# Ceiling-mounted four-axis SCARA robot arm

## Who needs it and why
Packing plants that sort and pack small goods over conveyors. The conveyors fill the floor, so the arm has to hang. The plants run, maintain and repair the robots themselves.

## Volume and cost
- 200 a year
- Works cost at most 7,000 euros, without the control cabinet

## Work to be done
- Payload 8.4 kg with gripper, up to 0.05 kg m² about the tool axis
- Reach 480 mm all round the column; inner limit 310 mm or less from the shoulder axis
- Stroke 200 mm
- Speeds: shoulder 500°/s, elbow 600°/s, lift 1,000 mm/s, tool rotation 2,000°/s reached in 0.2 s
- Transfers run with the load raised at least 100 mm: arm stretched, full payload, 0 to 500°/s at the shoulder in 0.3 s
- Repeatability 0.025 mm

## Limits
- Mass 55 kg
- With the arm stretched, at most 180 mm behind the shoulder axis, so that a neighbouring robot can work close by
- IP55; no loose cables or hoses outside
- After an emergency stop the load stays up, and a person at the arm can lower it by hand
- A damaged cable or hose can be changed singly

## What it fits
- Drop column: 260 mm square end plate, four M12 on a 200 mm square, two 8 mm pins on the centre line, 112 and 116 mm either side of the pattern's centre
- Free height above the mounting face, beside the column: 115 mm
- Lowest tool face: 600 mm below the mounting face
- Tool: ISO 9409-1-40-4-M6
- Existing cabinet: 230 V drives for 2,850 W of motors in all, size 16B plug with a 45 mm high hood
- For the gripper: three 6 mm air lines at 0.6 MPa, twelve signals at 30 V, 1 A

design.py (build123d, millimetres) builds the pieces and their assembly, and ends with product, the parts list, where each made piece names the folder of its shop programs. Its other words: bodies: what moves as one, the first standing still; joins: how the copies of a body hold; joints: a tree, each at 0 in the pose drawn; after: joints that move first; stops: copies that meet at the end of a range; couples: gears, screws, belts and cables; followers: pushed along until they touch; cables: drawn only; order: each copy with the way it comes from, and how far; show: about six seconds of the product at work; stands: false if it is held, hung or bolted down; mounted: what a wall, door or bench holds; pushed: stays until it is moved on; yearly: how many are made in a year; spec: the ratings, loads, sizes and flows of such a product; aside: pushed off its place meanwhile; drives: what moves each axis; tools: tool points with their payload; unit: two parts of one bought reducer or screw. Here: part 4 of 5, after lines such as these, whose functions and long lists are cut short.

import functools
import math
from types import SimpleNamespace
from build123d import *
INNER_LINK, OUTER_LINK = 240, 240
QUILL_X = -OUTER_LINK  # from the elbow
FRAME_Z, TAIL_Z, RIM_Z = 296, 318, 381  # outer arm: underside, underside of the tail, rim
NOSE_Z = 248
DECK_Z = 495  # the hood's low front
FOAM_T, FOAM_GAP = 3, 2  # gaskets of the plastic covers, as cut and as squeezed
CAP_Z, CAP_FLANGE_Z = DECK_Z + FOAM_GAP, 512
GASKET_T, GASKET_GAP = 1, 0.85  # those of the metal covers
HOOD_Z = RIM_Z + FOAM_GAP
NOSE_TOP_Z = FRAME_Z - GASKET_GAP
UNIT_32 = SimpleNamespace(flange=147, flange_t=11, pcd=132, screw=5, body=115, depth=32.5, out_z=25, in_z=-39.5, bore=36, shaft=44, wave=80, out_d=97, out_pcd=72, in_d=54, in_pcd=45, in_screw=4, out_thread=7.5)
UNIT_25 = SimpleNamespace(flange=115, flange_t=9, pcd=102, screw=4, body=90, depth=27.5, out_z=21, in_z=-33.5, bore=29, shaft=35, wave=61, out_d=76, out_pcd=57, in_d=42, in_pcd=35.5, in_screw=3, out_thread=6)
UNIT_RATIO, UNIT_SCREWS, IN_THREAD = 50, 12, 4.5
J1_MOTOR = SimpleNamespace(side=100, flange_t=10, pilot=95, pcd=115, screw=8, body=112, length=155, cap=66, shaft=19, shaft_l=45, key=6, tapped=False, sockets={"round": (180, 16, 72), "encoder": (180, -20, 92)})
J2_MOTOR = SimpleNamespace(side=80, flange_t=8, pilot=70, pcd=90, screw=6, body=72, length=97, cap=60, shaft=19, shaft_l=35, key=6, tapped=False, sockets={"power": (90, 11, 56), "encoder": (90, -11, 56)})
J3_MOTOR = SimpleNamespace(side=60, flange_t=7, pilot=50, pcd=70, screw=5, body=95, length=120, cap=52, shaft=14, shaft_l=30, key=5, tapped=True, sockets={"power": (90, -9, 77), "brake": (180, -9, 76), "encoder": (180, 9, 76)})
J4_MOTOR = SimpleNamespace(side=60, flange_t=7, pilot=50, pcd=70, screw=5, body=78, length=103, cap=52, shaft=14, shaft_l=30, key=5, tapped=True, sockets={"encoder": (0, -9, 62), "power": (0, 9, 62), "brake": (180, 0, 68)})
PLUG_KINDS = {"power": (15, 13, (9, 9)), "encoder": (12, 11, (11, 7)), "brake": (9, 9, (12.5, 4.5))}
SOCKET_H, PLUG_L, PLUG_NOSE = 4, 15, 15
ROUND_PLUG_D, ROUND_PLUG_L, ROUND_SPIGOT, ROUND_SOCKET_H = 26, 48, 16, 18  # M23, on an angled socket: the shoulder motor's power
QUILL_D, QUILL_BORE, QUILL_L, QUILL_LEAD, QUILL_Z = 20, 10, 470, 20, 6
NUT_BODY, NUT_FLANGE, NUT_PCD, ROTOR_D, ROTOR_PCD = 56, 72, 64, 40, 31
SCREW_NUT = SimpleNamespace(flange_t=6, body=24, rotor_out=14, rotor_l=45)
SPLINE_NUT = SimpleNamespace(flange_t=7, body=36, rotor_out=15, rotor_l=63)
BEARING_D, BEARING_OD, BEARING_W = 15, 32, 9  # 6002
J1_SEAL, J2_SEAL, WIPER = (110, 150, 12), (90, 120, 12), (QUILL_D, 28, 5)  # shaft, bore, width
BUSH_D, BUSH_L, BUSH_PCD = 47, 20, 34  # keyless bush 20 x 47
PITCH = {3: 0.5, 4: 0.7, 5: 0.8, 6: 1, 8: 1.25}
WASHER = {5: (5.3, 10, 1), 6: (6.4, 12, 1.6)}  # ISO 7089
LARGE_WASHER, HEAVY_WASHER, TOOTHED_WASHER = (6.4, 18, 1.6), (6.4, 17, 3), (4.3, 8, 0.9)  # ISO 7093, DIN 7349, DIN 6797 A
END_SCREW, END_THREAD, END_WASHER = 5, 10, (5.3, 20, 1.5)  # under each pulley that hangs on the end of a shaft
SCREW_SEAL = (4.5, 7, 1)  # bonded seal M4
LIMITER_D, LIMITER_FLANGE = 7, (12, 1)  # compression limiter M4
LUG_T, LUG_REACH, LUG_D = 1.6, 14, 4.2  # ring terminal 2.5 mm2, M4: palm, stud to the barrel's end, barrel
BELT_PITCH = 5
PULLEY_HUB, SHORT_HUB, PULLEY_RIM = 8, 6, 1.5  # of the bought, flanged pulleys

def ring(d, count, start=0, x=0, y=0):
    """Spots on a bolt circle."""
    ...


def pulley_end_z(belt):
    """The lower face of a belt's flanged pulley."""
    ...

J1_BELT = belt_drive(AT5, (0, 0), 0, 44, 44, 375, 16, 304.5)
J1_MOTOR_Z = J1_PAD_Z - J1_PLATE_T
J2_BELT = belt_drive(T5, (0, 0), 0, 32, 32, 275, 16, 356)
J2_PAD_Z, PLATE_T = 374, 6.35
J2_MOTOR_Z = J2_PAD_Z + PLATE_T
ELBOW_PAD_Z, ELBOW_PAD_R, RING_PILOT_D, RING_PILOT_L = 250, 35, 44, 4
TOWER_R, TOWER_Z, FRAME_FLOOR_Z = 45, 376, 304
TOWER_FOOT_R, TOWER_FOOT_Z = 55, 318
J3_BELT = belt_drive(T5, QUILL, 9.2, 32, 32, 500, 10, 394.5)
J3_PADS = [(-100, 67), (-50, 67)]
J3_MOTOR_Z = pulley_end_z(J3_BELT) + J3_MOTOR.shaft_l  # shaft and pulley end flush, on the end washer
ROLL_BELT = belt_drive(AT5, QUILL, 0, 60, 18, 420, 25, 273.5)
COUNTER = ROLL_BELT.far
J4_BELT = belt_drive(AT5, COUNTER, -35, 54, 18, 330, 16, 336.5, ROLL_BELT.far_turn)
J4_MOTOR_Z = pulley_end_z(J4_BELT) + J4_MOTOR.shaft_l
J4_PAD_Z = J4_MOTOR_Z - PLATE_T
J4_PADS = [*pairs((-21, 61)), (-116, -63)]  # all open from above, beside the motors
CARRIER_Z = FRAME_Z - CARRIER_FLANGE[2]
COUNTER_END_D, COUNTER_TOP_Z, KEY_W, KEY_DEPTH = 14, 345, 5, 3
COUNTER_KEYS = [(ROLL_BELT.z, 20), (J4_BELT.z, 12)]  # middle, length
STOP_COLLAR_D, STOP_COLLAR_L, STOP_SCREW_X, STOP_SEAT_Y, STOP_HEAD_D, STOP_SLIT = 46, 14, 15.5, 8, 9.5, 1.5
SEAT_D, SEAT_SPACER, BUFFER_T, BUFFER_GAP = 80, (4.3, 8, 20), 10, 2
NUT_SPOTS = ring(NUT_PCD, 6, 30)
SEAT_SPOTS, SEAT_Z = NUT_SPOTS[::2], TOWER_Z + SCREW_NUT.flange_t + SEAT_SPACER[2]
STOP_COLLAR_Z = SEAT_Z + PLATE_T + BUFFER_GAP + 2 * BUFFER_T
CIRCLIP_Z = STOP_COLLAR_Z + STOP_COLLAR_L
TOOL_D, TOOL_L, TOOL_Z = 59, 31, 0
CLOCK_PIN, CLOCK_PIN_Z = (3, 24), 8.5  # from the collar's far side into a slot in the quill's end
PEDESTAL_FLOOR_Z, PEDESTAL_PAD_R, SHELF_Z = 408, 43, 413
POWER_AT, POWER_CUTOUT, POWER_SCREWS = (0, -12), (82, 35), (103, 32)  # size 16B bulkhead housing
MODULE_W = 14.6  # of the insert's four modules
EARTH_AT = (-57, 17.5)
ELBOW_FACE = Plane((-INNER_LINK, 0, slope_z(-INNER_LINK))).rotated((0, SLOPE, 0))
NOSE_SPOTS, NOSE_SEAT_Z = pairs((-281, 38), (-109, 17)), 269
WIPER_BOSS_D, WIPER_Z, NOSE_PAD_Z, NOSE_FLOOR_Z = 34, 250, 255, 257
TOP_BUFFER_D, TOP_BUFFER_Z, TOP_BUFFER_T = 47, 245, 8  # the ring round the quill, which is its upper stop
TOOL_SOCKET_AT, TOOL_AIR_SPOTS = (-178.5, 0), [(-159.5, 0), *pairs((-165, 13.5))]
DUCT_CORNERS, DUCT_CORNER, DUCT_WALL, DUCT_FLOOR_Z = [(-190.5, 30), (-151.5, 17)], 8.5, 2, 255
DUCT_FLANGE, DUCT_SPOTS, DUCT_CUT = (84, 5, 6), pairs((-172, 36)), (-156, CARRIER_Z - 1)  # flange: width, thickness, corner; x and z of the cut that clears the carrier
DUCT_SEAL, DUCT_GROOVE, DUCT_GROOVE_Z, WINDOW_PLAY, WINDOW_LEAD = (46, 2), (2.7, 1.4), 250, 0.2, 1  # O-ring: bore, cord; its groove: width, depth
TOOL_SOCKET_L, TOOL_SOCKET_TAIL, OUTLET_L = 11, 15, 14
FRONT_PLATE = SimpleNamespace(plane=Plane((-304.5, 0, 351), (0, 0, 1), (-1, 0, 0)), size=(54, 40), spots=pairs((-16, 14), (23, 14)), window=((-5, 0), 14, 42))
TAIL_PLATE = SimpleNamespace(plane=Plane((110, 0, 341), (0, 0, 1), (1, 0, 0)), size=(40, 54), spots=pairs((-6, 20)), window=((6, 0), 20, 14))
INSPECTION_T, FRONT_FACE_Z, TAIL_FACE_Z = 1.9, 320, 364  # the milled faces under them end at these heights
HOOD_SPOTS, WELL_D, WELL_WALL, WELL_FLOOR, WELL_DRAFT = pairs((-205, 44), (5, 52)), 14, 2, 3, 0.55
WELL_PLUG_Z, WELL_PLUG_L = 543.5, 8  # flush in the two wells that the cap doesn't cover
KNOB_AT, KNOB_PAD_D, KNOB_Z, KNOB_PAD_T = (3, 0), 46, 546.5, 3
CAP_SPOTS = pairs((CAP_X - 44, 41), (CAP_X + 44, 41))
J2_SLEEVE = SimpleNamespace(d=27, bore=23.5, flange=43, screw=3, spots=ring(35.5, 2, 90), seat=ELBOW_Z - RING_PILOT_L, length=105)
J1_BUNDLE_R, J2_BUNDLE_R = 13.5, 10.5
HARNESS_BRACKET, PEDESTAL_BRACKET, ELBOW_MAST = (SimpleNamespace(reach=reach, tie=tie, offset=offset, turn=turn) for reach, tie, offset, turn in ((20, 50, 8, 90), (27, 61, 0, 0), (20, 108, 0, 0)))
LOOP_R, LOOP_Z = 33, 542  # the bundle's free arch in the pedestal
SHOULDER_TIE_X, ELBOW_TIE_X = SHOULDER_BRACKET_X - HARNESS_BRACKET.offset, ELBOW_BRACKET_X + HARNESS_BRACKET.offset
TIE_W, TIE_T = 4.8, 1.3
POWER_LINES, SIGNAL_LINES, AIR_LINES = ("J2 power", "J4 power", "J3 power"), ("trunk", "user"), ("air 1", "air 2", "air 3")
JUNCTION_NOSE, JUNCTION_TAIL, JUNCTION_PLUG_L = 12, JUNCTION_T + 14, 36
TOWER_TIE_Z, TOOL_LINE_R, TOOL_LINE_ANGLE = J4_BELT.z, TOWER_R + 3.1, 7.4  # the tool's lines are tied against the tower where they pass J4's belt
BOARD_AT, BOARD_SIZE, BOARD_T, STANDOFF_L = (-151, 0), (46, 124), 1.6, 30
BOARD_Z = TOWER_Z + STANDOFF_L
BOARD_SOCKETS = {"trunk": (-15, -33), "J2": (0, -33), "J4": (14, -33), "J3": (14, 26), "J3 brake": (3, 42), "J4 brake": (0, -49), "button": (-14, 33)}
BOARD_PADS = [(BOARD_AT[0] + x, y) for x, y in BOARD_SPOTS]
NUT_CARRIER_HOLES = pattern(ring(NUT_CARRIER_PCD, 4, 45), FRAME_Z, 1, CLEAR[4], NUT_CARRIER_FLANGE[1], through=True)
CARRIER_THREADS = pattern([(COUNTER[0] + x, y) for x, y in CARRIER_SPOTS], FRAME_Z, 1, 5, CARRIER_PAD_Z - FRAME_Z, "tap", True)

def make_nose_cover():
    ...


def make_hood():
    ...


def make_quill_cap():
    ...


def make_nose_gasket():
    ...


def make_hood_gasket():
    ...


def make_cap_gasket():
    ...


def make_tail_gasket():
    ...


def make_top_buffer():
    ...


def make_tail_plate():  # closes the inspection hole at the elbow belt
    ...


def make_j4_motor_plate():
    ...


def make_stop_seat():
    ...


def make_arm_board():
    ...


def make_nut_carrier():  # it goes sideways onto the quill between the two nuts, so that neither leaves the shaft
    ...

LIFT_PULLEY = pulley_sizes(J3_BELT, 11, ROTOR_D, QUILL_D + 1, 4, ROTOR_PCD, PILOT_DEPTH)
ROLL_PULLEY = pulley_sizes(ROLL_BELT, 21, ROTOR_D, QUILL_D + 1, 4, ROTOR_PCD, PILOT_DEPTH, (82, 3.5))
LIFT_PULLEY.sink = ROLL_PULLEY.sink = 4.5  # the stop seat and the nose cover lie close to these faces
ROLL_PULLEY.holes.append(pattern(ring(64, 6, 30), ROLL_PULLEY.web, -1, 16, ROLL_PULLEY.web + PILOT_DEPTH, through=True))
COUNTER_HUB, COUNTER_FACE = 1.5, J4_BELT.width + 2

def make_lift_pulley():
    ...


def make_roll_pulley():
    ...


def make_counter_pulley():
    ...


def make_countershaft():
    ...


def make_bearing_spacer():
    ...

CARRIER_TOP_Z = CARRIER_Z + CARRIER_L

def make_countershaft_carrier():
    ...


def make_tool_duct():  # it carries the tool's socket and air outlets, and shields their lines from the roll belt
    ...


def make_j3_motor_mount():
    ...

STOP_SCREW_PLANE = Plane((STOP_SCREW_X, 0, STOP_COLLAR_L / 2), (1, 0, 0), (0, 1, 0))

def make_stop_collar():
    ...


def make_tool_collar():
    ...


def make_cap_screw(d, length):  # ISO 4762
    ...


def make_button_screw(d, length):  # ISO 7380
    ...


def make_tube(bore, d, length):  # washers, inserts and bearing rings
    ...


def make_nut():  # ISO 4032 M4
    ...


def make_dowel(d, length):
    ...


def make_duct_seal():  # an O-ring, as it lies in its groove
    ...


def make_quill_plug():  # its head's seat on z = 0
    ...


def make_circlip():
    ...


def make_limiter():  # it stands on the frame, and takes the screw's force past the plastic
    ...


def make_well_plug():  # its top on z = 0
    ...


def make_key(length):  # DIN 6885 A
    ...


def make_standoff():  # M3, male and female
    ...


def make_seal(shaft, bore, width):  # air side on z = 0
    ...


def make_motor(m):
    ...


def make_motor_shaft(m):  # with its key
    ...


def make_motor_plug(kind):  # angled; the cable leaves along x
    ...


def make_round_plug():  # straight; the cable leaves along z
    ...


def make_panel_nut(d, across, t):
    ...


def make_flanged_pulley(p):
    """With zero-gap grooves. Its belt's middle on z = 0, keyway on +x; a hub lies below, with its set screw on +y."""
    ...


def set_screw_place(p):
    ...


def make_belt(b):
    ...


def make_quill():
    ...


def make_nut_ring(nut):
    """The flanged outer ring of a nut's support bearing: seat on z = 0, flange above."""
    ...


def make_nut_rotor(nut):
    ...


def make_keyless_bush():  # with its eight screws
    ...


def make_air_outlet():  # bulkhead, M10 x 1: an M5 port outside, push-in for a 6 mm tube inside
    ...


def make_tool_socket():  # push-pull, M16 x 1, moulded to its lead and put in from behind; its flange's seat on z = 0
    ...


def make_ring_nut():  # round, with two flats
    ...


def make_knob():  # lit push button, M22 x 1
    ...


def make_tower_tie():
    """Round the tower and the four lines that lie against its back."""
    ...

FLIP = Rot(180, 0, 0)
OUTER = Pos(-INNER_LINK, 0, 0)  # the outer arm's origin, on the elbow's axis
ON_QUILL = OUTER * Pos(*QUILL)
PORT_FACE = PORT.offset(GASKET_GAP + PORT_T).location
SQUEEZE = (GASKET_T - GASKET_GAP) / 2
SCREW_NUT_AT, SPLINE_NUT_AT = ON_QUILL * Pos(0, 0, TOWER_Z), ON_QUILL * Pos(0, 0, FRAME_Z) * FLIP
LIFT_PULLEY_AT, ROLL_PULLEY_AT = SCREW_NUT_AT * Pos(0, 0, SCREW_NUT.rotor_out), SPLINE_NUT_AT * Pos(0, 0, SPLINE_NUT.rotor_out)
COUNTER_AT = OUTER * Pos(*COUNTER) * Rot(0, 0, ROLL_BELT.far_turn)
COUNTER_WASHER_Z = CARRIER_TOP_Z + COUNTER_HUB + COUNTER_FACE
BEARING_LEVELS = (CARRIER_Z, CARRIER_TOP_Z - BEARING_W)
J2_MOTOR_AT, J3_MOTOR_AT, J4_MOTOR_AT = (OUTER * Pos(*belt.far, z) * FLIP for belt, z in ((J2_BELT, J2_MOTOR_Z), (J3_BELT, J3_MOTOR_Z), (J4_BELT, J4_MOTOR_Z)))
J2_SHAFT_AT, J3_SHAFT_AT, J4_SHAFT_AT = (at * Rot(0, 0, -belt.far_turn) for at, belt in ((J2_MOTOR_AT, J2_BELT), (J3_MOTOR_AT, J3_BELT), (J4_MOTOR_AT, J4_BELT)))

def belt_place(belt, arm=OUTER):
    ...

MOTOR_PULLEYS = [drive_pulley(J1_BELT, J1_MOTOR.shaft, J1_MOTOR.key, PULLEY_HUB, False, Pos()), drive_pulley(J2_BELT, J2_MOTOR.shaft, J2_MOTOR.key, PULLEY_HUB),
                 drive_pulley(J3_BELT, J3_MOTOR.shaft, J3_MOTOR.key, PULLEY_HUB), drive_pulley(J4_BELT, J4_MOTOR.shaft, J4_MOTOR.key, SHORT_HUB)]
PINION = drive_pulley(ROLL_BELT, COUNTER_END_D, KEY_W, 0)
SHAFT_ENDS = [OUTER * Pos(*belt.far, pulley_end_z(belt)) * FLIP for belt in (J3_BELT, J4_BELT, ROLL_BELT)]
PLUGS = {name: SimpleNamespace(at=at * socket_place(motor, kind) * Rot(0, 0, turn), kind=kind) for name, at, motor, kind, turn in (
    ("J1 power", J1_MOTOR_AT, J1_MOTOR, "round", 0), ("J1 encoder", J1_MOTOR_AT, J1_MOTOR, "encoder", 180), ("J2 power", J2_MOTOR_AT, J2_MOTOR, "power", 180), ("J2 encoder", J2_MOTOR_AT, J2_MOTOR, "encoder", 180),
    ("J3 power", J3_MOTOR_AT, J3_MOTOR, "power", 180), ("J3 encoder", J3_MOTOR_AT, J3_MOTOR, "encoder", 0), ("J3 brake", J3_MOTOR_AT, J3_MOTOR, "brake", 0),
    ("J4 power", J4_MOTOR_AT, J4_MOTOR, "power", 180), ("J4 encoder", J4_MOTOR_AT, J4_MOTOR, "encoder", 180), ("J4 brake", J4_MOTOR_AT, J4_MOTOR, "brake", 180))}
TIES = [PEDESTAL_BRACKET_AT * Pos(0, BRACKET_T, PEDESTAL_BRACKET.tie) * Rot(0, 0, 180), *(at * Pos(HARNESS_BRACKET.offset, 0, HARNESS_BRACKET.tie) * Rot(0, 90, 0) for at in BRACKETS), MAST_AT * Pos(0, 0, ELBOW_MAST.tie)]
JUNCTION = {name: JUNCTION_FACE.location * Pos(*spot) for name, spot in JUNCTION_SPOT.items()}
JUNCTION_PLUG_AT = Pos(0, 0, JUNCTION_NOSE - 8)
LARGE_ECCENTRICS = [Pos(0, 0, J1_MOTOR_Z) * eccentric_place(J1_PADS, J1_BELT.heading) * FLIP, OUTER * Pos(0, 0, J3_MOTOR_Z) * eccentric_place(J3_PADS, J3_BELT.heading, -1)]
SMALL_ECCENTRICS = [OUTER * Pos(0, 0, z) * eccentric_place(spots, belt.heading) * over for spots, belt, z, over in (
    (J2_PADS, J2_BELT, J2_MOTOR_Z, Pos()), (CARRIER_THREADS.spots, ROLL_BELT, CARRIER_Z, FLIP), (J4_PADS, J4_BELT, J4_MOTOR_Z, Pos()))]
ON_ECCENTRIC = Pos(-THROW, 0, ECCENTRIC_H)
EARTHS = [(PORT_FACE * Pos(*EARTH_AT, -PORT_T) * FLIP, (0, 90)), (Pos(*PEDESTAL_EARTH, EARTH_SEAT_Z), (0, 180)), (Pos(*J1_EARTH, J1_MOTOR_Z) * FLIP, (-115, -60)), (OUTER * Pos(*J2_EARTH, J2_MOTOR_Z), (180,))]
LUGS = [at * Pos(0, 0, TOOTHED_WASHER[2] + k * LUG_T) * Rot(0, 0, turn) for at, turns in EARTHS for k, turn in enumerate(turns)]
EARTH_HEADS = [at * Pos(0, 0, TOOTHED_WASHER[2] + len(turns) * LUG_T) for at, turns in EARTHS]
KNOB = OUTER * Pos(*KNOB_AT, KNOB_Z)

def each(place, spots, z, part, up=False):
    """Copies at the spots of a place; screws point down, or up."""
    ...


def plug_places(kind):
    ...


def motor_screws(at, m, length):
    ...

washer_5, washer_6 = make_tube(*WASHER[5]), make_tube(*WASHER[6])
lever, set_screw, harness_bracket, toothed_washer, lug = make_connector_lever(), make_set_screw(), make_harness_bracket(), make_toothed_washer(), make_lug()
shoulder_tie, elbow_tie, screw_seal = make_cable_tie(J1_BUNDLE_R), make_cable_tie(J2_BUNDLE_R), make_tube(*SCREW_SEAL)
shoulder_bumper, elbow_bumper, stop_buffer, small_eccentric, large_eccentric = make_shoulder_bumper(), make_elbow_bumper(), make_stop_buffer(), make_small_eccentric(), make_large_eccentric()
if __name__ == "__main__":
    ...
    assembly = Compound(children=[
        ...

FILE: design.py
        *each(OUTER * FRONT_PLATE.plane.location, FRONT_PLATE.spots, GASKET_GAP + INSPECTION_T, make_button_screw(3, 8)),  # Front plate screw
        OUTER * TAIL_PLATE.plane.offset(-SQUEEZE).location * make_tail_gasket(),  # Tail gasket-1
        OUTER * TAIL_PLATE.plane.offset(GASKET_GAP).location * make_tail_plate(),  # Tail plate-1
        *each(OUTER * TAIL_PLATE.plane.location, TAIL_PLATE.spots, GASKET_GAP + INSPECTION_T, make_cap_screw(3, 8)),  # Tail plate screw
        *each(OUTER, BOARD_PADS, TOWER_Z, make_standoff()),  # Board standoff
        OUTER * Pos(*BOARD_AT, BOARD_Z) * make_arm_board(),  # Arm board-1
        *each(OUTER, BOARD_PADS, BOARD_Z + BOARD_T, make_cap_screw(3, 6)),  # Board screw
        # lift
        ON_QUILL * make_nut_carrier(),  # Nut carrier-1
        *each(ON_QUILL, NUT_CARRIER_HOLES.spots, FRAME_Z, make_cap_screw(4, 20), True),  # Nut carrier screw
        SCREW_NUT_AT * make_nut_ring(SCREW_NUT),  # Screw nut ring-1
        SCREW_NUT_AT * make_nut_rotor(SCREW_NUT),  # Screw nut-1
        *each(SCREW_NUT_AT, NUT_SPOTS[1::2], SCREW_NUT.flange_t, make_cap_screw(4, 16)),  # Screw nut screw
        *each(SCREW_NUT_AT, SEAT_SPOTS, SCREW_NUT.flange_t, make_tube(*SEAT_SPACER)),  # Seat spacer
        ON_QUILL * Pos(0, 0, SEAT_Z) * make_stop_seat(),  # Stop seat-1
        *each(ON_QUILL, SEAT_SPOTS, SEAT_Z + PLATE_T, make_cap_screw(4, 45)),  # Seat screw
        LIFT_PULLEY_AT * make_lift_pulley(),  # Lift pulley-1
        *each(LIFT_PULLEY_AT, LIFT_PULLEY.holes[0].spots, LIFT_PULLEY.web - LIFT_PULLEY.sink, make_cap_screw(4, 12)),  # Lift pulley screw
        belt_place(J3_BELT) * make_belt(J3_BELT),  # J3 belt-1
        J3_MOTOR_AT * make_motor(J3_MOTOR),  # J3 motor-1
        J3_SHAFT_AT * make_motor_shaft(J3_MOTOR),  # J3 motor shaft-1
        MOTOR_PULLEYS[2].at * make_flanged_pulley(MOTOR_PULLEYS[2]),  # J3 motor pulley-1
        *motor_screws(J3_MOTOR_AT, J3_MOTOR, 16),  # J3 motor screw
        OUTER * make_j3_motor_mount(),  # J3 motor mount-1
        OUTER * Pos(*J3_PADS[1], J3_MOTOR_Z) * make_tube(*HEAVY_WASHER),  # J3 mount washer-1
        *[at * make_cap_screw(6, 60) for at in (LARGE_ECCENTRICS[1] * ON_ECCENTRIC, OUTER * Pos(*J3_PADS[1], J3_MOTOR_Z + HEAVY_WASHER[2]))],  # J3 mount screw
        # roll
        SPLINE_NUT_AT * make_nut_ring(SPLINE_NUT),  # Spline nut ring-1
        SPLINE_NUT_AT * make_nut_rotor(SPLINE_NUT),  # Spline nut-1
        *each(SPLINE_NUT_AT, NUT_SPOTS, SPLINE_NUT.flange_t, make_cap_screw(4, 16)),  # Spline nut screw
        ROLL_PULLEY_AT * make_roll_pulley(),  # Roll pulley-1
        *each(ROLL_PULLEY_AT, ROLL_PULLEY.holes[0].spots, ROLL_PULLEY.web - ROLL_PULLEY.sink, make_cap_screw(4, 25)),  # Roll pulley screw
        belt_place(ROLL_BELT) * make_belt(ROLL_BELT),  # Roll belt-1
        OUTER * Pos(*COUNTER) * make_countershaft_carrier(),  # Countershaft carrier-1
        *each(OUTER, CARRIER_THREADS.spots[1:], CARRIER_Z, washer_5, True),  # Carrier washer
        *each(OUTER, CARRIER_THREADS.spots[1:], CARRIER_Z - WASHER[5][2], make_cap_screw(5, 16), True),  # Carrier screw
        *[COUNTER_AT * Pos(0, 0, z) * make_tube(20.5, BEARING_OD, BEARING_W) for z in BEARING_LEVELS],  # Bearing outer ring
        *[COUNTER_AT * Pos(0, 0, z) * make_tube(BEARING_D, 20.4, BEARING_W) for z in BEARING_LEVELS],  # Bearing inner ring
        COUNTER_AT * make_countershaft(),  # Countershaft-1
        COUNTER_AT * Pos(0, 0, CARRIER_Z + BEARING_W) * make_bearing_spacer(),  # Bearing spacer-1
        COUNTER_AT * Pos(COUNTER_END_D / 2 - KEY_DEPTH, 0, COUNTER_KEYS[0][0]) * Rot(0, 90, 0) * make_key(COUNTER_KEYS[0][1]),  # Lower key-1
        COUNTER_AT * Pos(BEARING_D / 2 - KEY_DEPTH, 0, COUNTER_KEYS[1][0]) * Rot(0, 90, 0) * make_key(COUNTER_KEYS[1][1]),  # Upper key-1
        PINION.at * make_flanged_pulley(PINION),  # Counter pinion-1
        COUNTER_AT * Pos(0, 0, CARRIER_TOP_Z + COUNTER_HUB) * make_counter_pulley(),  # Counter pulley-1
        COUNTER_AT * Pos(0, 0, COUNTER_WASHER_Z) * make_tube(*LARGE_WASHER),  # Counter washer-1
        COUNTER_AT * Pos(0, 0, COUNTER_WASHER_Z + LARGE_WASHER[2]) * make_cap_screw(6, 12),  # Counter screw-1
        belt_place(J4_BELT) * make_belt(J4_BELT),  # J4 belt-1
        J4_MOTOR_AT * make_motor(J4_MOTOR),  # J4 motor-1
        J4_SHAFT_AT * make_motor_shaft(J4_MOTOR),  # J4 motor shaft-1
        MOTOR_PULLEYS[3].at * make_flanged_pulley(MOTOR_PULLEYS[3]),  # J4 motor pulley-1
        *motor_screws(J4_MOTOR_AT, J4_MOTOR, 16),  # J4 motor screw
        OUTER * Pos(0, 0, J4_PAD_Z) * make_j4_motor_plate(),  # J4 motor plate-1
        *each(OUTER, J4_PADS[1:], J4_MOTOR_Z, washer_5),  # J4 plate washer
        *each(OUTER, J4_PADS[1:], J4_MOTOR_Z + WASHER[5][2], make_cap_screw(5, 16)),  # J4 plate screw
        *[p.at * set_screw_place(p) * set_screw for p in MOTOR_PULLEYS],  # Set screw
        *[at * make_tube(*END_WASHER) for at in SHAFT_ENDS],  # End washer
        *[at * Pos(0, 0, END_WASHER[2]) * make_button_screw(END_SCREW, 10) for at in SHAFT_ENDS],  # End screw
        # belt tensioners
        *[at * large_eccentric for at in LARGE_ECCENTRICS],  # Large eccentric
        LARGE_ECCENTRICS[0] * ON_ECCENTRIC * make_cap_screw(6, 25),  # J1 eccentric screw-1
        *[at * small_eccentric for at in SMALL_ECCENTRICS],  # Small eccentric
        *[at * ON_ECCENTRIC * make_cap_screw(5, 20) for at in SMALL_ECCENTRICS],  # Eccentric screw
        # harness
        PLUGS["J1 power"].at * make_round_plug(),  # J1 power plug-1
        *[at * make_motor_plug("power") for at in plug_places("power")],  # Motor plug
        *[at * make_motor_plug("encoder") for at in plug_places("encoder")],  # Encoder plug
        *[at * make_motor_plug("brake") for at in plug_places("brake")],  # Brake plug
        *[at * shoulder_tie for at in TIES[:2]],  # Shoulder tie
        *[at * elbow_tie for at in TIES[2:]],  # Elbow tie
        ON_QUILL * Pos(0, 0, TOWER_TIE_Z) * make_tower_tie(),  # Tower tie-1
        *[at * toothed_washer for at, _ in EARTHS],  # Earth washer
        *[at * lug for at in LUGS],  # Earth lug
        EARTH_HEADS[0] * make_cap_screw(4, 16),  # Earth screw-1
        PORT_FACE * Pos(*EARTH_AT) * make_nut(),  # Earth nut-1
        *[at * make_cap_screw(4, 12) for at in EARTH_HEADS[1:3]],  # Bonding screw
        EARTH_HEADS[3] * make_cap_screw(4, 8),  # Outer arm bonding screw-1
        # quill
        ON_QUILL * Pos(0, 0, QUILL_Z) * make_quill(),  # Quill-1
        ON_QUILL * Pos(0, 0, QUILL_Z + QUILL_L) * make_quill_plug(),  # Quill plug-1
        *[ON_QUILL * Pos(0, 0, STOP_COLLAR_Z - k * BUFFER_T) * stop_buffer for k in (1, 2)],  # Stop buffer
        ON_QUILL * Pos(0, 0, CIRCLIP_Z) * make_circlip(),  # Quill circlip-1
        ON_QUILL * Pos(0, 0, STOP_COLLAR_Z) * make_stop_collar(),  # Stop collar-1

        ON_QUILL * Pos(0, 0, STOP_COLLAR_Z) * STOP_SCREW_PLANE.offset(STOP_SEAT_Y).location * make_cap_screw(5, 20),  # Stop collar screw-1
        ON_QUILL * Pos(0, 0, TOOL_Z) * make_tool_collar(),  # Tool collar-1
        ON_QUILL * Pos(0, TOOL_D / 2 - 0.2, TOOL_Z + CLOCK_PIN_Z) * Rot(90, 0, 0) * make_dowel(*CLOCK_PIN),  # Collar pin-1
        ON_QUILL * Pos(0, 0, TOOL_Z + TOOL_L - BUSH_L) * make_keyless_bush(),  # Keyless bush-1
        # tool duct
        OUTER * make_tool_duct(),  # Tool duct-1
        *each(OUTER, DUCT_SPOTS, FRAME_Z - DUCT_FLANGE[1], make_cap_screw(4, 12), True),  # Duct screw
        OUTER * Pos(0, 0, DUCT_GROOVE_Z + DUCT_GROOVE[0] / 2) * make_duct_seal(),  # Duct O-ring-1
        OUTER * Pos(*TOOL_SOCKET_AT, DUCT_FLOOR_Z) * FLIP * make_tool_socket(),  # Tool socket-1
        OUTER * Pos(*TOOL_SOCKET_AT, NOSE_Z) * FLIP * make_ring_nut(),  # Tool socket nut-1
        *each(OUTER, TOOL_AIR_SPOTS, NOSE_Z, make_air_outlet(), True),  # Air outlet
        # covers of the outer arm
        OUTER * Pos(0, 0, NOSE_TOP_Z - SQUEEZE) * make_nose_gasket(),  # Nose gasket-1
        OUTER * make_nose_cover(),  # Nose cover-1
        *each(OUTER, NOSE_SPOTS, NOSE_SEAT_Z, make_cap_screw(4, 35), True),  # Nose screw
        ON_QUILL * Pos(0, 0, WIPER_Z) * make_seal(*WIPER),  # Quill wiper-1
        ON_QUILL * Pos(0, 0, TOP_BUFFER_Z) * make_top_buffer(),  # Top buffer-1
        OUTER * Pos(0, 0, (RIM_Z + HOOD_Z - FOAM_T) / 2) * make_hood_gasket(),  # Hood gasket-1
        OUTER * make_hood(),  # Hood-1
        *each(OUTER, HOOD_SPOTS, TOWER_Z, make_limiter()),  # Compression limiter
        *each(OUTER, HOOD_SPOTS, TOWER_Z + WELL_FLOOR + LIMITER_FLANGE[1], screw_seal),  # Hood screw seal
        *each(OUTER, HOOD_SPOTS, TOWER_Z + WELL_FLOOR + LIMITER_FLANGE[1] + SCREW_SEAL[2], make_cap_screw(4, 16)),  # Hood screw
        *each(OUTER, HOOD_SPOTS[2:], WELL_PLUG_Z, make_well_plug()),  # Well plug
        *each(OUTER, CAP_SPOTS, DECK_Z, make_tube(4, 5, -8)),  # Hood insert
        KNOB * make_knob(),  # Brake release button-1
        KNOB * Pos(0, 0, -KNOB_PAD_T - 4) * make_panel_nut(22, 26, 4),  # Button nut-1
        OUTER * Pos(0, 0, (DECK_Z + CAP_Z - FOAM_T) / 2) * make_cap_gasket(),  # Cap gasket-1
        OUTER * make_quill_cap(),  # Quill cap-1
        *each(OUTER, CAP_SPOTS, CAP_FLANGE_Z, screw_seal),  # Cap screw seal
        *each(OUTER, CAP_SPOTS, CAP_FLANGE_Z + SCREW_SEAL[2], make_button_screw(4, 25)),  # Cap screw
    ])


# ---------------------------------------------------------------- harness
ABOVE, BELOW, AHEAD, BEHIND = (0, 0, 1), (0, 0, -1), (-1, 0, 0), (1, 0, 0)
CABLE_D = {"J1 power": 7, "J1 encoder": 5, "J2 power": 6, "J3 power": 6, "J4 power": 6, "trunk": 8, "user": 5, "air 1": 6, "air 2": 6, "air 3": 6, "earth": 3}


def station(body_name, at, way):
    return [body_name, [round(v, 2) for v in Vector(at)], [round(v, 3) for v in Vector(way).normalized()]]


def in_bundle(body_name, x, z, way, offset):
    """A cable's place in the bundle, whose middle runs in the plane y = 0; offset is (to the left of the way, y)."""
    way = Vector(way[0], 0, way[1]).normalized()
    return station(body_name, Vector(x, offset[1], z) + Vector(-way.Z, 0, way.X) * offset[0], way)


def on_arm(at, way):
    return station("outer arm", Vector(at) - Vector(INNER_LINK, 0, 0), way)


def at_plug(name, body_name="outer arm", way=-1):
    """The end of a cable that runs into a motor plug, or (way 1) out of it."""
    at, kind = PLUGS[name].at, PLUGS[name].kind
    nose = Plane(at * Pos(0, 0, ROUND_PLUG_L) * Rot(0, -90, 0) if kind == "round" else at * Pos(PLUG_NOSE, 0, PLUG_KINDS[kind][1] / 2))
    return station(body_name, nose.origin, nose.x_dir * way)


def at_board(name):
    return on_arm((BOARD_AT[0] + BOARD_SOCKETS[name][0], BOARD_SOCKETS[name][1], BOARD_Z + BOARD_T + 9), (0, 0, -1))


def from_port(spot, depth):
    return station("pedestal", (PORT_FACE * Pos(*spot, -depth)).position, (-1, 0, 0))


def bundle(r, start, *names):
    """Places of cables that lie round the trunk, in this order from the angle start, against a tie of radius r."""
    angles = [2 * math.asin(CABLE_D[name] / (2 * r - CABLE_D[name])) for name in names]
    spare = math.tau / sum(angles)
    return {"trunk": (0, 0), **{name: ring(2 * r - CABLE_D[name], 1, start + math.degrees(spare * (sum(angles[:k]) + (angles[k] - angles[0]) / 2)))[0] for k, name in enumerate(names)}}


def round_pedestal(name, side):
    """From the connector plate, down past one side of the hanging bundle, to the foot of the arch."""
    left, y = IN_SHOULDER[name]
    return [station("pedestal", (-2, side * 44 + y / 2, 456 - left), (-1, 0, -0.7)), station("pedestal", (-44 - left / 2, side * 28 + y, 438 - left / 2), (-1, -side, 0))]


def down_shoulder(name):
    """From the pedestal's tie over the arch and down the axis to the inner arm's tie: 515 free, so that 184 degrees, the metal stop, twist it by 357 a metre."""
    tie_z = J1_MOTOR_Z - HARNESS_BRACKET.tie
    return [in_bundle(*spot, IN_SHOULDER[name]) for spot in (
        ("pedestal", -2 * LOOP_R, SHELF_Z + PEDESTAL_BRACKET.tie, (0, 1)), ("pedestal", -2 * LOOP_R, LOOP_Z, (0, 1)), ("pedestal", -LOOP_R, LOOP_Z + LOOP_R, (1, 0)), ("pedestal", 0, LOOP_Z, (0, -1)),
        ("pedestal", 0, PEDESTAL_FLOOR_Z, (0, -1)), ("inner arm", 0, tie_z - SHOULDER_TIE_X, (0, -1)), ("inner arm", SHOULDER_TIE_X, tie_z, (-1, 0)))]


def up_elbow(name):
    """From the inner arm's tie up the axis to the mast's: 320 free, so that 110 degrees twist it by 345 a metre."""
    tie_z = ELBOW_PAD_Z - HARNESS_BRACKET.tie
    return [in_bundle(*spot, IN_ELBOW[name]) for spot in (("inner arm", ELBOW_TIE_X, tie_z, (-1, 0)), ("inner arm", -INNER_LINK, tie_z + ELBOW_TIE_X + INNER_LINK, (0, 1)),
                                                          ("outer arm", -INNER_LINK, J2_SLEEVE.seat + J2_SLEEVE.length + 6, (0, 1)), ("outer arm", -INNER_LINK, J2_MOTOR_Z + ELBOW_MAST.tie + 2, (0, 1)))]


def arc_to(before, at):
    """The station that one arc reaches from the station before."""
    body_name, start, way = before
    chord, way = (Vector(at) - Vector(start)).normalized(), Vector(way)
    return station(body_name, at, chord * 2 * chord.dot(way) - way)


def fanned(a, b):
    """From one station to another that points the same way, by two equal arcs."""
    return [a, arc_to(a, (Vector(a[1]) + Vector(b[1])) / 2), b]


def past_shoulder_tie(name):
    return in_bundle("inner arm", SHOULDER_TIE_X - TIE_W, J1_MOTOR_Z - HARNESS_BRACKET.tie, (-1, 0), IN_SHOULDER[name])


def before_elbow_tie(name):
    return in_bundle("inner arm", ELBOW_TIE_X + TIE_W, ELBOW_PAD_Z - HARNESS_BRACKET.tie, (-1, 0), IN_ELBOW[name])


def parted(name, finish, start, side, *end):
    """The two lengths of a line, from the connector plate to the junction and from there on."""
    near, far = (18, -17) if name in AIR_LINES else (JUNCTION_PLUG_AT.position.Z + JUNCTION_PLUG_L, -JUNCTION_TAIL)
    near, far = (station("inner arm", (JUNCTION[name] * Pos(0, 0, z)).position, AHEAD) for z in (near, far))
    return [cable(CABLE_D[name], finish, start, *round_pedestal(name, side), *down_shoulder(name), *fanned(past_shoulder_tie(name), near)),
            cable(CABLE_D[name], finish, *fanned(far, before_elbow_tie(name)), *up_elbow(name), *end)]


def to_j1_motor(name):
    """Past the tie, and back in a loop through the bowl."""
    y, (_, (_, y0, z0), _) = PLUGS[name].at.position.Y, down_shoulder(name)[-1]
    return [*round_pedestal(name, 1), *down_shoulder(name), station("inner arm", (SHOULDER_TIE_X - 26, y0, z0 - 26), BELOW), station("inner arm", (-20, y, 110), BEHIND), at_plug(name, "inner arm")]


def to_nose(y, z, place, end):
    """Forward under the hood, past the lift motor at y and z; at its place in the row through the fork and down the tower's back; then over the tower's foot and through the frame into the duct."""
    fork, tie = (ring(2 * TOOL_LINE_R, 1, turn + place * TOOL_LINE_ANGLE, QUILL_X)[0] for turn in (J3_BELT.heading, 0))
    foot = (QUILL_X + TOWER_FOOT_R + 1.5 * (abs(place) - 0.5), tie[1])
    tied = on_arm((*tie, TOWER_TIE_Z + 1), BELOW)
    return [on_arm((-80, y, z), (-1, 0, -0.35)), on_arm((*fork, SEAT_Z + PLATE_T), BELOW), on_arm((*fork, pulley_end_z(J3_BELT)), BELOW), tied,
            arc_to(tied, (OUTER * Pos(*foot, TOWER_FOOT_Z)).position), on_arm(end, BELOW)]


def at_lug(k, body_name, way=-1):
    end = Plane(LUGS[k - 1] * Pos(LUG_REACH, 0, LUG_D / 2))
    return station(body_name, end.origin, end.x_dir * way)


def cable(d, finish, *stations):
    return {"d": d, "finish": finish, "through": list(stations)}


def power_pin(module, y=0):
    """Behind one of the insert's modules, 1 to 4; the earth terminal stands beside the first."""
    return from_port((POWER_AT[0] + (module - 2.5) * MODULE_W, POWER_AT[1] + y), 14)


IN_SHOULDER = bundle(J1_BUNDLE_R - 0.1, 15, "J1 encoder", "J3 power", "J2 power", "earth", "air 3", "air 2", "air 1", "J4 power", "user", "J1 power")
IN_ELBOW = bundle(J2_BUNDLE_R - 0.1, 5, "user", "J3 power", "J2 power", "earth", "air 3", "air 2", "air 1", "J4 power")


# ---------------------------------------------------------------- product
def copies(name, count=1, first=1):
    return [f"{name}-{k}" for k in range(first, first + count)]


def named(*items):
    """Copies, each from a piece's name (its first copy), from (name, count) or from (name, count, first)."""
    return [copy for item in items for copy in (copies(item) if isinstance(item, str) else copies(*item))]


def made(name, material, finish, **more):
    return {name: {"folder": name.lower().replace(" ", "_"), "material": material, "finish": finish, **more}}


def bought(name, what, finish=None, material=None, grams=None, **more):
    return {name: {key: value for key, value in {"bought": what, "finish": finish, "material": material, "grams": grams, **more}.items() if value}}


def threads(spots, d, z0, z1, male=False, pitch=None):
    return [{"male": male, "d": d, "pitch": pitch or PITCH[d], "from": [x, y, z0], "to": [x, y, z1]} for x, y in spots]


def reducer(axis, u, what, grams):
    return {**bought(f"{axis} reducer case", what, "grey steel", "alloy steel", grams[0]),
            **bought(f"{axis} reducer output", what, "bright steel", "bearing steel", grams[1], threads=threads(ring(u.out_pcd, UNIT_SCREWS), u.screw, u.out_z, u.out_z - u.out_thread)),
            **bought(f"{axis} reducer input", what, "bright steel", "alloy steel", grams[2], threads=threads(ring(u.in_pcd, 6), u.in_screw, u.in_z, u.in_z + IN_THREAD))}


def servo(axis, m, what, grams):
    end = threads([(0, 0)], END_SCREW, m.shaft_l, m.shaft_l - END_THREAD) if m.tapped else None
    return {**bought(f"{axis} motor", what, "black paint", "aluminium and steel", grams[0]), **bought(f"{axis} motor shaft", what, "bright steel", "steel", grams[1], threads=end)}


def flanged_pulley(name, p, grams):
    x, y, z = set_screw_place(p).position
    thread = [{"male": False, "d": 4, "pitch": PITCH[4], "from": [x, y - 6, z], "to": [x, y, z]}] if p.hub else None
    return bought(name, f"timing pulley {p.belt.form.name}, zero-backlash grooves, {p.belt.far_teeth} teeth, {p.belt.width} mm belt, bore {p.bore}, keyway", "aluminium", "aluminium 6061", grams, threads=thread)


def timing_belt(name, b):
    return bought(name, f"timing belt {b.form.name}, {b.width} wide, endless, {b.length} long, {b.length // BELT_PITCH} teeth", "black rubber", "rubber", round(b.length * b.width * b.form.grams / 1000), flexible=True)


def put(way, travel, *items):
    return {"put": named(*items), "from": list(way), "travel": travel}


def put_group(way, travel, name, *steps):
    return [{"group": name, "steps": list(steps)}, {"put": [f"@{name}"], "from": list(way), "travel": travel}]


def motor_steps(k, way, plate):
    """Motor k, its pulley and its plate; way is where the shaft points. A pulley that passes the plate's bore goes on first."""
    axis, p = f"J{k}", MOTOR_PULLEYS[k - 1]
    mounting = [put(way, 60, plate), put([-v for v in way], 130, (f"{axis} motor screw", 4))]
    fitting = [put(way, 60, f"{axis} motor pulley"), *(end_steps(k - 2) if k > 2 else []), put(Plane(p.at * set_screw_place(p)).z_dir, 8, ("Set screw", 1, k))]
    return [{"put": named(f"{axis} motor", f"{axis} motor shaft")}, *(fitting + mounting if p.hub == SHORT_HUB else mounting + fitting)]


def end_steps(k):
    return [put(BELOW, 20, ("End washer", 1, k)), put(BELOW, 20, ("End screw", 1, k))]


def earth_steps(k, first_lug, screw):
    at, turns = EARTHS[k]
    return [put(Plane(at).z_dir, 20, item) for item in (("Earth washer", 1, k + 1), *(("Earth lug", 1, first_lug + n) for n in range(len(turns))), screw)]


def laid(name, how="wound"):
    return {"put": [name], "in_place": how}


def spinner(name, on, at, arm=OUTER):
    return {"name": name, "type": "hinge", "on": on, "moves": name, "at": list((arm * Pos(*at)).position), "axis": ABOVE}


PLUG_COPIES = {name: f"{piece}-{k}" for piece, kind in (("J1 power plug", "round"), ("Motor plug", "power"), ("Encoder plug", "encoder"), ("Brake plug", "brake"))
               for k, name in enumerate((name for name in PLUGS if PLUGS[name].kind == kind), 1)}
UNDER_SLOPE = tuple(-ELBOW_FACE.z_dir)
DARK, RED = "#3c3c3e paint", "#d4161c paint"
SPLINE_UNIT = "ball screw spline 20 x 20, hollow, 470 long, two nuts in support bearings"
POWER_UNIT = "heavy-duty connector size 16B, bulkhead housing with two levers, modular insert 500 V 40 A for the shoulder, two modules of 16 A, 25 signal pins"
# Screws in metal go in with medium threadlocker, which also seals the threads that pass through a wall; the earth screws have toothed washers.
# Threadlocker cracks PC-ABS, so those of hood and cap have a nylon patch instead; the cap's are drawn to 0.4 N m.
SCREWS = {"ISO4762 M3x6": ("Board screw",), "ISO4762 M3x8": ("Tail plate screw", "J2 sleeve screw"), "ISO4762 M3x20": ("J2 pulley screw",),
          "ISO4762 M4x8": ("Pedestal bracket screw", "Bracket screw", "Junction screw", "Outer arm bonding screw"),
          "ISO4762 M4x12": ("Connector plate screw", "Lift pulley screw", "J1 sleeve screw", "Bonding screw", "Duct screw"), "ISO4762 M4x16": ("Earth screw", "J2 case screw", "Screw nut screw", "Spline nut screw", "Hood screw"),
          "ISO4762 M4x20": ("J1 pulley screw", "Bowl screw", "Elbow cover screw", "Nut carrier screw"), "ISO4762 M4x25": ("Roll pulley screw",), "ISO4762 M4x35": ("Nose screw",), "ISO4762 M4x45": ("Seat screw",),
          "ISO4762 M4x50": ("J2 output screw",), "ISO4762 M5x16": ("J2 plate screw", "J3 motor screw", "J4 motor screw", "J4 plate screw", "Carrier screw"),
          "ISO4762 M5x20": ("J1 case screw", "Stop collar screw", "Eccentric screw"), "ISO4762 M5x40": ("J1 output screw",), "ISO4762 M6x12": ("Counter screw",), "ISO4762 M6x16": ("J2 motor screw",),
          "ISO4762 M6x20": ("J1 plate screw",), "ISO4762 M6x25": ("J1 eccentric screw", "Stop dog screw"), "ISO4762 M6x60": ("J3 mount screw",), "ISO4762 M8x20": ("J1 motor screw",),
          "ISO7380 M3x8": ("Front plate screw",), "ISO7380 M4x8": ("Lid screw",), "ISO7380 M4x10": ("Connector screw",), "ISO7380 M4x25": ("Cap screw",), "ISO7380 M5x10": ("End screw",), "ISO4026 M4x6": ("Set screw",),
          "ISO2338 3x24": ("Collar pin",), "ISO2338 4x10": ("J2 output dowel",), "ISO2338 5x12": ("J1 output dowel",),
          "ISO7089 M5": ("J2 plate washer", "J4 plate washer", "Carrier washer"), "ISO7089 M6": ("J1 plate washer",), "ISO4032 M4": ("Earth nut",),
          "ISO2338 5x16": ("Ring dowel",), "ORING 75x2.5": ("Elbow O-ring",), "ORING 150x2.5": ("Lid O-ring",), "INSERT M4x8": ("Hood insert",), "BEARING 6002": ("Bearing outer ring", "Bearing inner ring")}

product = {
    "name": "Ceiling-mounted four-axis SCARA robot, 480 mm reach",
    "yearly": 200,
    "stands": False,
    "mounted": ["Pedestal-1"],
    "pieces": {
        **made("Pedestal", "aluminium A356", DARK), **made("Inner arm", "aluminium A356", DARK), **made("Outer arm frame", "aluminium A356", DARK),
        **made("Bowl", "aluminium A356", RED), **made("Nose cover", "aluminium A356", RED), **made("Elbow cover", "aluminium A356", DARK),
        **made("Hood", "PC-ABS V0", RED.replace("paint", "plastic")), **made("Quill cap", "PC-ABS V0", DARK.replace("paint", "plastic")),
        **made("Elbow ring", "aluminium 6061-T6", DARK), **made("J1 sleeve", "acetal (POM)", "white plastic"), **made("J2 sleeve", "acetal (POM)", "white plastic"),
        **made("Pedestal lid", "mild steel S235", DARK), **made("Connector plate", "mild steel S235", DARK), **made("Front plate", "steel DC01", DARK), **made("Tail plate", "steel DC01", DARK),
        **made("J1 motor plate", "mild steel S235", "zinc steel"), **made("J2 motor plate", "mild steel S235", "zinc steel"), **made("J4 motor plate", "mild steel S235", "zinc steel"),
        **made("Harness bracket", "steel DC01", "zinc steel"), **made("Pedestal bracket", "steel DC01", "zinc steel"), **made("Elbow mast", "steel DC01", "zinc steel"),
        **{k: v for name in ("Junction bracket", "Trailing ring", "Stop seat") for k, v in made(name, "mild steel S235", "zinc steel").items()},
        **made("J1 wear ring", "stainless steel 420", "grey steel"), **made("J2 wear ring", "stainless steel 420", "grey steel"),
        **made("Stop dog", "alloy steel 42CrMo4", "zinc steel"),  # from quenched and tempered bar
        **made("Small eccentric", "steel C45", "blackened steel"), **made("Large eccentric", "steel C45", "blackened steel"),
        **{k: v for name in ("J1 pulley", "J2 pulley", "Lift pulley", "Roll pulley", "Counter pulley", "J3 motor mount", "Countershaft carrier", "Nut carrier", "Tool duct") for k, v in made(name, "aluminium 6061-T6", "aluminium").items()},
        **made("Countershaft", "steel C45", "blackened steel"), **made("Bearing spacer", "steel C45", "blackened steel"), **made("Stop collar", "steel C45", "blackened steel"),
        **made("Tool collar", "alloy steel 42CrMo4", "nickel"),  # from quenched and tempered bar, for the bush's pressure
        **{k: v for name in ("Port gasket", "Bowl gasket", "Elbow gasket", "Nose gasket", "Front gasket", "Tail gasket") for k, v in made(name, "rubber EPDM", "black rubber").items()},
        **made("Hood gasket", "foam", "black foam"), **made("Cap gasket", "foam", "black foam"),  # closed-cell EPDM
        **{k: v for name in ("Stop buffer", "Shoulder bumper", "Elbow bumper") for k, v in made(name, "rubber NBR", "black rubber").items()},
        **made("Top buffer", "rubber NBR", RED.replace("paint", "rubber")), **made("Arm board", "FR4", "green"),
        **reducer("J1", UNIT_32, "strain wave reducer, high-torque hollow unit 32, 50 to 1, 99 N m, bore 36", (3060, 900, 400)),
        **reducer("J2", UNIT_25, "strain wave reducer, high-torque hollow unit 25, 50 to 1, 51 N m, bore 29", (1480, 440, 190)),
        **servo("J1", J1_MOTOR, "AC servo motor 230 V 1500 W, 4.8 N m, 100 mm flange, absolute encoder", (4280, 320)),
        **servo("J2", J2_MOTOR, "AC servo motor 230 V 750 W, 2.4 N m, 80 mm flange, absolute encoder", (2030, 220)),
        **servo("J3", J3_MOTOR, "AC servo motor 230 V 400 W, 1.27 N m, 60 mm flange, 24 V spring brake, absolute encoder", (1530, 140)),
        **servo("J4", J4_MOTOR, "AC servo motor 230 V 200 W, 0.64 N m, 60 mm flange, 24 V spring brake, absolute encoder", (1280, 120)),
        **bought("Quill", SPLINE_UNIT, "bright steel", "bearing steel", 850),
        **{k: v for name, nut, grams in (("Screw nut", SCREW_NUT, (330, 300)), ("Spline nut", SPLINE_NUT, (420, 400))) for k, v in {
            **bought(f"{name} ring", SPLINE_UNIT, "grey steel", "bearing steel", grams[0]),
            **bought(name, SPLINE_UNIT, "bright steel", "bearing steel", grams[1], threads=threads(ring(ROTOR_PCD, 6), 4, nut.rotor_out, nut.rotor_out - 10))}.items()},
        **flanged_pulley("J1 motor pulley", MOTOR_PULLEYS[0], 205), **flanged_pulley("J2 motor pulley", MOTOR_PULLEYS[1], 100), **flanged_pulley("J3 motor pulley", MOTOR_PULLEYS[2], 80),
        **flanged_pulley("J4 motor pulley", MOTOR_PULLEYS[3], 28), **flanged_pulley("Counter pinion", PINION, 32),
        **timing_belt("J1 belt", J1_BELT), **timing_belt("J2 belt", J2_BELT), **timing_belt("J3 belt", J3_BELT), **timing_belt("J4 belt", J4_BELT), **timing_belt("Roll belt", ROLL_BELT),
        **{k: v for name, size, grams in (("J1 seal", J1_SEAL, 110), ("J2 seal", J2_SEAL, 70)) for k, v in bought(name, "rotary shaft seal {} x {} x {}, type A, nbr".format(*size), "black rubber", "rubber", grams).items()},
        **bought("Quill wiper", "rod wiper {} x {} x {}, metal case, nbr".format(*WIPER), "black rubber", "rubber", 5),  # the bare quill's grooves pass under its lip, and drain downward
        **bought("Quill plug", "blanking plug for a 10 mm bore, nbr", "black rubber", "rubber", 1.2),
        **{k: v for name in ("Hood screw seal", "Cap screw seal") for k, v in bought(name, "bonded seal M4, 4.5 x 7 x 1, nbr", "black rubber", "rubber NBR on a steel ring", 0.15).items()},
        **bought("Well plug", "flush blanking plug for a 17 mm bore, epdm", RED.replace("paint", "rubber"), "rubber", 1.2),
        **bought("Compression limiter", "flanged compression limiter M4, 7 x 3, flange 12", "brass", "brass", 1.4),
        **bought("Seat spacer", "aluminium round spacer M4 x 20, plain, outside 8", "aluminium", "aluminium", 1.9),
        **bought("Quill circlip", "shaft circlip DIN 471 20 x 1.2, groove 19 x 1.3", "blackened spring steel", "spring steel", 1.3, flexible=True),
        **bought("Keyless bush", "keyless locking bush 20 x 47, eight M6 screws", "bright steel", "steel", 210),
        **bought("Lower key", "parallel key DIN6885 A 5 x 5 x 20, steel C45", "bright steel", "steel C45", 3.7), **bought("Upper key", "parallel key DIN6885 A 5 x 5 x 12, steel C45", "bright steel", "steel C45", 2.14),
        **bought("Counter washer", "large washer ISO 7093 M6", "zinc steel", "steel", 3), **bought("J3 mount washer", "heavy washer DIN 7349 M6", "zinc steel", "steel", 4.6),
        **bought("End washer", "mudguard washer {} x {} x {}".format(*END_WASHER), "zinc steel", "steel", 3.4),
        **bought("Duct O-ring", "O-ring, nbr, cord {1}, bore {0}, laid round the duct".format(*DUCT_SEAL), "black rubber", "rubber NBR", 0.6, flexible=True),
        **bought("Earth washer", "toothed lock washer DIN 6797 A M4", "zinc steel", "spring steel", 0.15), **bought("Earth lug", "bare ring terminal 2.5 mm2, M4", "tin", "copper, tinned", 1.2),
        **bought("Board standoff", "male-female hexagon standoff M3 x 30 + 6, 5.5 across flats, brass", "brass", "brass", 6.68, threads=threads([(0, 0)], 3, -0.75, -6, True) + threads([(0, 0)], 3, STANDOFF_L, STANDOFF_L - 6)),
        **bought("Power connector", POWER_UNIT, "light grey paint", "aluminium", 260),
        **bought("Connector seal", POWER_UNIT, "black rubber", "rubber", 6), **bought("Connector lever", POWER_UNIT, "zinc steel", "steel", 28),
        **bought("User socket", "D-sub socket, 15 snap-in crimp contacts, sealed, 30 V 1 A", "nickel", "steel", 12),
        **bought("User socket screw", "D-sub jack post, M3 x 6 male, 4-40 UNC female", "nickel", "brass", 0.9, threads=threads([(0, 0)], 3, 0, -6, True)),
        **bought("Tool socket", "circular push-pull panel socket M16, rear-mounted, with lead, 12 pins, 30 V 1 A", "nickel", "brass", 25,
                 threads=threads([(0, 0)], 16, 0, DUCT_FLOOR_Z - NOSE_Z + TOOL_SOCKET_L, True, 1)),
        **bought("Tool socket nut", "round panel nut M16 x 1, 23 x 11", "nickel", "brass", 18, threads=threads([(0, 0)], 16, 0, TOOL_SOCKET_L, False, 1)),
        **{k: v for kind, what in (("power", "3 poles and earth, each keyed for its axis, 630 V 16 A"), ("signal", "17 pins for the trunk, 12 for the user, 30 V 1.5 A")) for k, v in {
            **bought(f"Junction {kind} socket", f"circular panel socket M12, rear-mounted, with lead, {what}", "nickel", "brass", 14, threads=threads([(0, 0)], 12, 0, JUNCTION_NOSE, True, 1)),
            **bought(f"Junction {kind} plug", f"moulded circular plug M12, {what}", "black plastic", "plastic and brass", 14, threads=threads([(0, 0)], 12, 0, 8, False, 1))}.items()},
        **bought("Junction nut", "panel nut M12 x 1, 17 across flats", "nickel", "brass", 3.5, threads=threads([(0, 0)], 12, 0, 3, False, 1)),
        **{k: v for name in ("Air inlet", "Air union")
           for k, v in bought(name, "push-in bulkhead union M12 x 1, 6 mm tube, 10 bar", "nickel", "brass", 18, threads=threads([(0, 0)], 12, 0, -10, True, 1)).items()},
        **bought("Air outlet", "push-in bulkhead fitting M10 x 1, 6 mm tube to M5 port, 10 bar", "brass", "brass", 9, threads=threads([(0, 0)], 10, 0, -9, True, 1)),
        **bought("Brake release button", "panel push button 22 mm, momentary, domed, 3 A, lit 24 V", "dark grey plastic", "plastic", 25, threads=threads([(0, 0)], 22, 0, -16, True, 1)),
        **bought("Button nut", "panel nut M22 x 1", "black plastic", "plastic", 2, threads=threads([(0, 0)], 22, 0, 4, False, 1)),
        **bought("J1 power plug", "circular servo power plug M23, quick lock, 630 V 30 A", "nickel", "zinc and plastic", 90), **bought("Motor plug", "angled servo power plug, 4 poles, latching, 250 V 20 A", "black plastic", "plastic", 12),
        **bought("Encoder plug", "angled servo encoder plug, 7 poles, screened, latching, 30 V 1 A", "grey plastic", "plastic", 8), **bought("Brake plug", "angled servo brake plug, 2 poles, latching, 30 V 3 A", "black plastic", "plastic", 5),
        **{k: v for name, length, grams in (("Elbow tie", 200, 1.2), ("Shoulder tie", 250, 1.4), ("Tower tie", 370, 2.1))
           for k, v in bought(name, f"nylon harness band, {TIE_W} wide, {length} long, with ratchet head", "natural white nylon", "pa66", grams, flexible=True).items()},
        **{name: {"bought": what} for what, names in SCREWS.items() for name in names},
    },
    "bodies": {
        "pedestal": named("Pedestal", "J1 reducer output"),
        "trailing ring": named("Trailing ring"),
        "inner arm": named("Inner arm", "J1 reducer case", ("J1 case screw", 12), "J1 seal", "J1 belt", "J1 motor", ("J1 motor screw", 4), "J1 motor plate", ("J1 plate washer", 3), ("J1 plate screw", 3),
                           "Large eccentric", "J1 eccentric screw", "J1 power plug", "Encoder plug", "Bowl gasket", "Bowl", ("Bowl screw", 4), "Elbow gasket", "Elbow cover", ("Elbow cover screw", 3),
                           ("Harness bracket", 2), ("Bracket screw", 4), ("Shoulder tie", 1, 2), "Elbow tie", ("Earth washer", 1, 3), ("Earth lug", 2, 5), ("Bonding screw", 1, 2),
                           "Junction bracket", ("Junction screw", 2), ("Junction power socket", 3), ("Junction power plug", 3), ("Junction signal socket", 2), ("Junction signal plug", 2), ("Junction nut", 5), ("Air union", 3),
                           "Elbow ring", "J2 wear ring", ("Elbow bumper", 2), "Ring dowel", "Elbow O-ring", "J2 sleeve", ("J2 sleeve screw", 2), "J2 reducer output", "J2 output dowel", ("J2 output screw", 12)),
        "J1 input": named("J1 reducer input", "J1 pulley", ("J1 pulley screw", 6)),
        "J1 rotor": named("J1 motor shaft", "J1 motor pulley", "Set screw"),
        "outer arm": named("Outer arm frame", "J2 reducer case", ("J2 case screw", 12), "J2 seal", "Stop dog", ("Stop dog screw", 2), "J2 belt", "J2 motor", ("J2 motor screw", 4), "J2 motor plate", ("J2 plate washer", 3),
                           ("J2 plate screw", 3), "Elbow mast", ("Bracket screw", 2, 5), ("Elbow tie", 1, 2), "Tower tie", ("Earth washer", 1, 4), ("Earth lug", 1, 7), "Outer arm bonding screw",
                           "Front gasket", "Front plate", ("Front plate screw", 4), "Tail gasket", "Tail plate", ("Tail plate screw", 2),
                           ("Board standoff", 4), "Arm board", ("Board screw", 4), "Screw nut ring", ("Screw nut screw", 3), "J3 belt", "J3 motor", ("J3 motor screw", 4), "J3 motor mount",
                           "Nut carrier", ("Nut carrier screw", 4), ("Seat spacer", 3), "Stop seat", ("Seat screw", 3), ("Large eccentric", 1, 2), ("Small eccentric", 3), ("Eccentric screw", 3),
                           "J3 mount washer", ("J3 mount screw", 2), "Spline nut ring", ("Spline nut screw", 6), "Roll belt", "Countershaft carrier", ("Carrier washer", 3), ("Carrier screw", 3),
                           ("Bearing outer ring", 2), "J4 belt", "J4 motor", ("J4 motor screw", 4), "J4 motor plate", ("J4 plate washer", 2), ("J4 plate screw", 2), ("Motor plug", 3), ("Encoder plug", 3, 2), ("Brake plug", 2),
                           "Top buffer", "Tool duct", ("Duct screw", 2), "Duct O-ring", "Tool socket nut", ("Compression limiter", 4), ("Well plug", 2), "Nose gasket", "Nose cover", ("Nose screw", 4), "Quill wiper", "Tool socket", ("Air outlet", 3),
                           "Hood gasket", "Hood", ("Hood screw", 4), ("Hood insert", 4), "Brake release button", "Button nut", ("Hood screw seal", 4), "Cap gasket", "Quill cap", ("Cap screw seal", 4), ("Cap screw", 4)),
        "J2 input": named("J2 reducer input", "J2 pulley", ("J2 pulley screw", 6)),
        "J2 rotor": named("J2 motor shaft", "J2 motor pulley", ("Set screw", 1, 2)),
        "spline nut": named("Spline nut", "Roll pulley", ("Roll pulley screw", 6)),
        "quill": named("Quill", "Quill plug", ("Stop buffer", 2), "Stop collar", "Stop collar screw", "Quill circlip", "Tool collar", "Collar pin", "Keyless bush"),
        "screw nut": named("Screw nut", "Lift pulley", ("Lift pulley screw", 6)),
        "J3 rotor": named("J3 motor shaft", "J3 motor pulley", ("Set screw", 1, 3), "End washer", "End screw"),
        "countershaft": named("Countershaft", ("Bearing inner ring", 2), "Bearing spacer", "Lower key", "Upper key", "Counter pinion", ("End washer", 1, 3), ("End screw", 1, 3), "Counter pulley", "Counter washer", "Counter screw"),
        "J4 rotor": named("J4 motor shaft", "J4 motor pulley", ("Set screw", 1, 4), ("End washer", 1, 2), ("End screw", 1, 2)),
    },
    "joins": [
        # seals, pins and bearings are drawn at their nominal sizes, without the oversize that they are sold with
        *[[a, b, "press"] for a, b in (("J1 seal-1", "Inner arm-1"), ("J2 seal-1", "Outer arm frame-1"), ("Quill wiper-1", "Nose cover-1"), ("Quill plug-1", "Quill-1"), ("Ring dowel-1", "Inner arm-1"))],
        *[[copy, seat_in, "press"] for name, seat_in in (("Bearing outer ring", "Countershaft carrier-1"), ("Bearing inner ring", "Countershaft-1")) for copy in copies(name, 2)],
        ["Keyless bush-1", "Quill-1", "press"], ["Keyless bush-1", "Tool collar-1", "press"],  # it slips in, and its screws wedge it tight
        *[[a, b, "press"] for a, b in (("J1 wear ring-1", "Pedestal-1"), ("J2 wear ring-1", "Elbow ring-1"), ("J1 output dowel-1", "Pedestal-1"), ("J2 output dowel-1", "Elbow ring-1"), ("Collar pin-1", "Tool collar-1"))],
        *[[copy, "Hood-1", "press"] for copy in named(("Hood insert", 4), ("Compression limiter", 4))],  # knurled, and melted in
        *[[copy, "Hood-1", "press"] for copy in copies("Well plug", 2)],
        *[[copy, f"{name[:2]} motor-1", "press"] for name, copy in PLUG_COPIES.items()],  # pushed in by hand until they latch
        *[[copy, seat_in, "glue"] for name, count, seat_in in (("Shoulder bumper", 4, "Pedestal-1"), ("Elbow bumper", 2, "Elbow ring-1")) for copy in copies(name, count)],
        ["Stop buffer-1", "Stop collar-1", "glue"], ["Stop buffer-2", "Stop buffer-1", "glue"], ["Top buffer-1", "Nose cover-1", "glue"],
        ["Stop collar-1", "Quill-1", "clamp"], ["Tower tie-1", "Outer arm frame-1", "tie"],
    ],
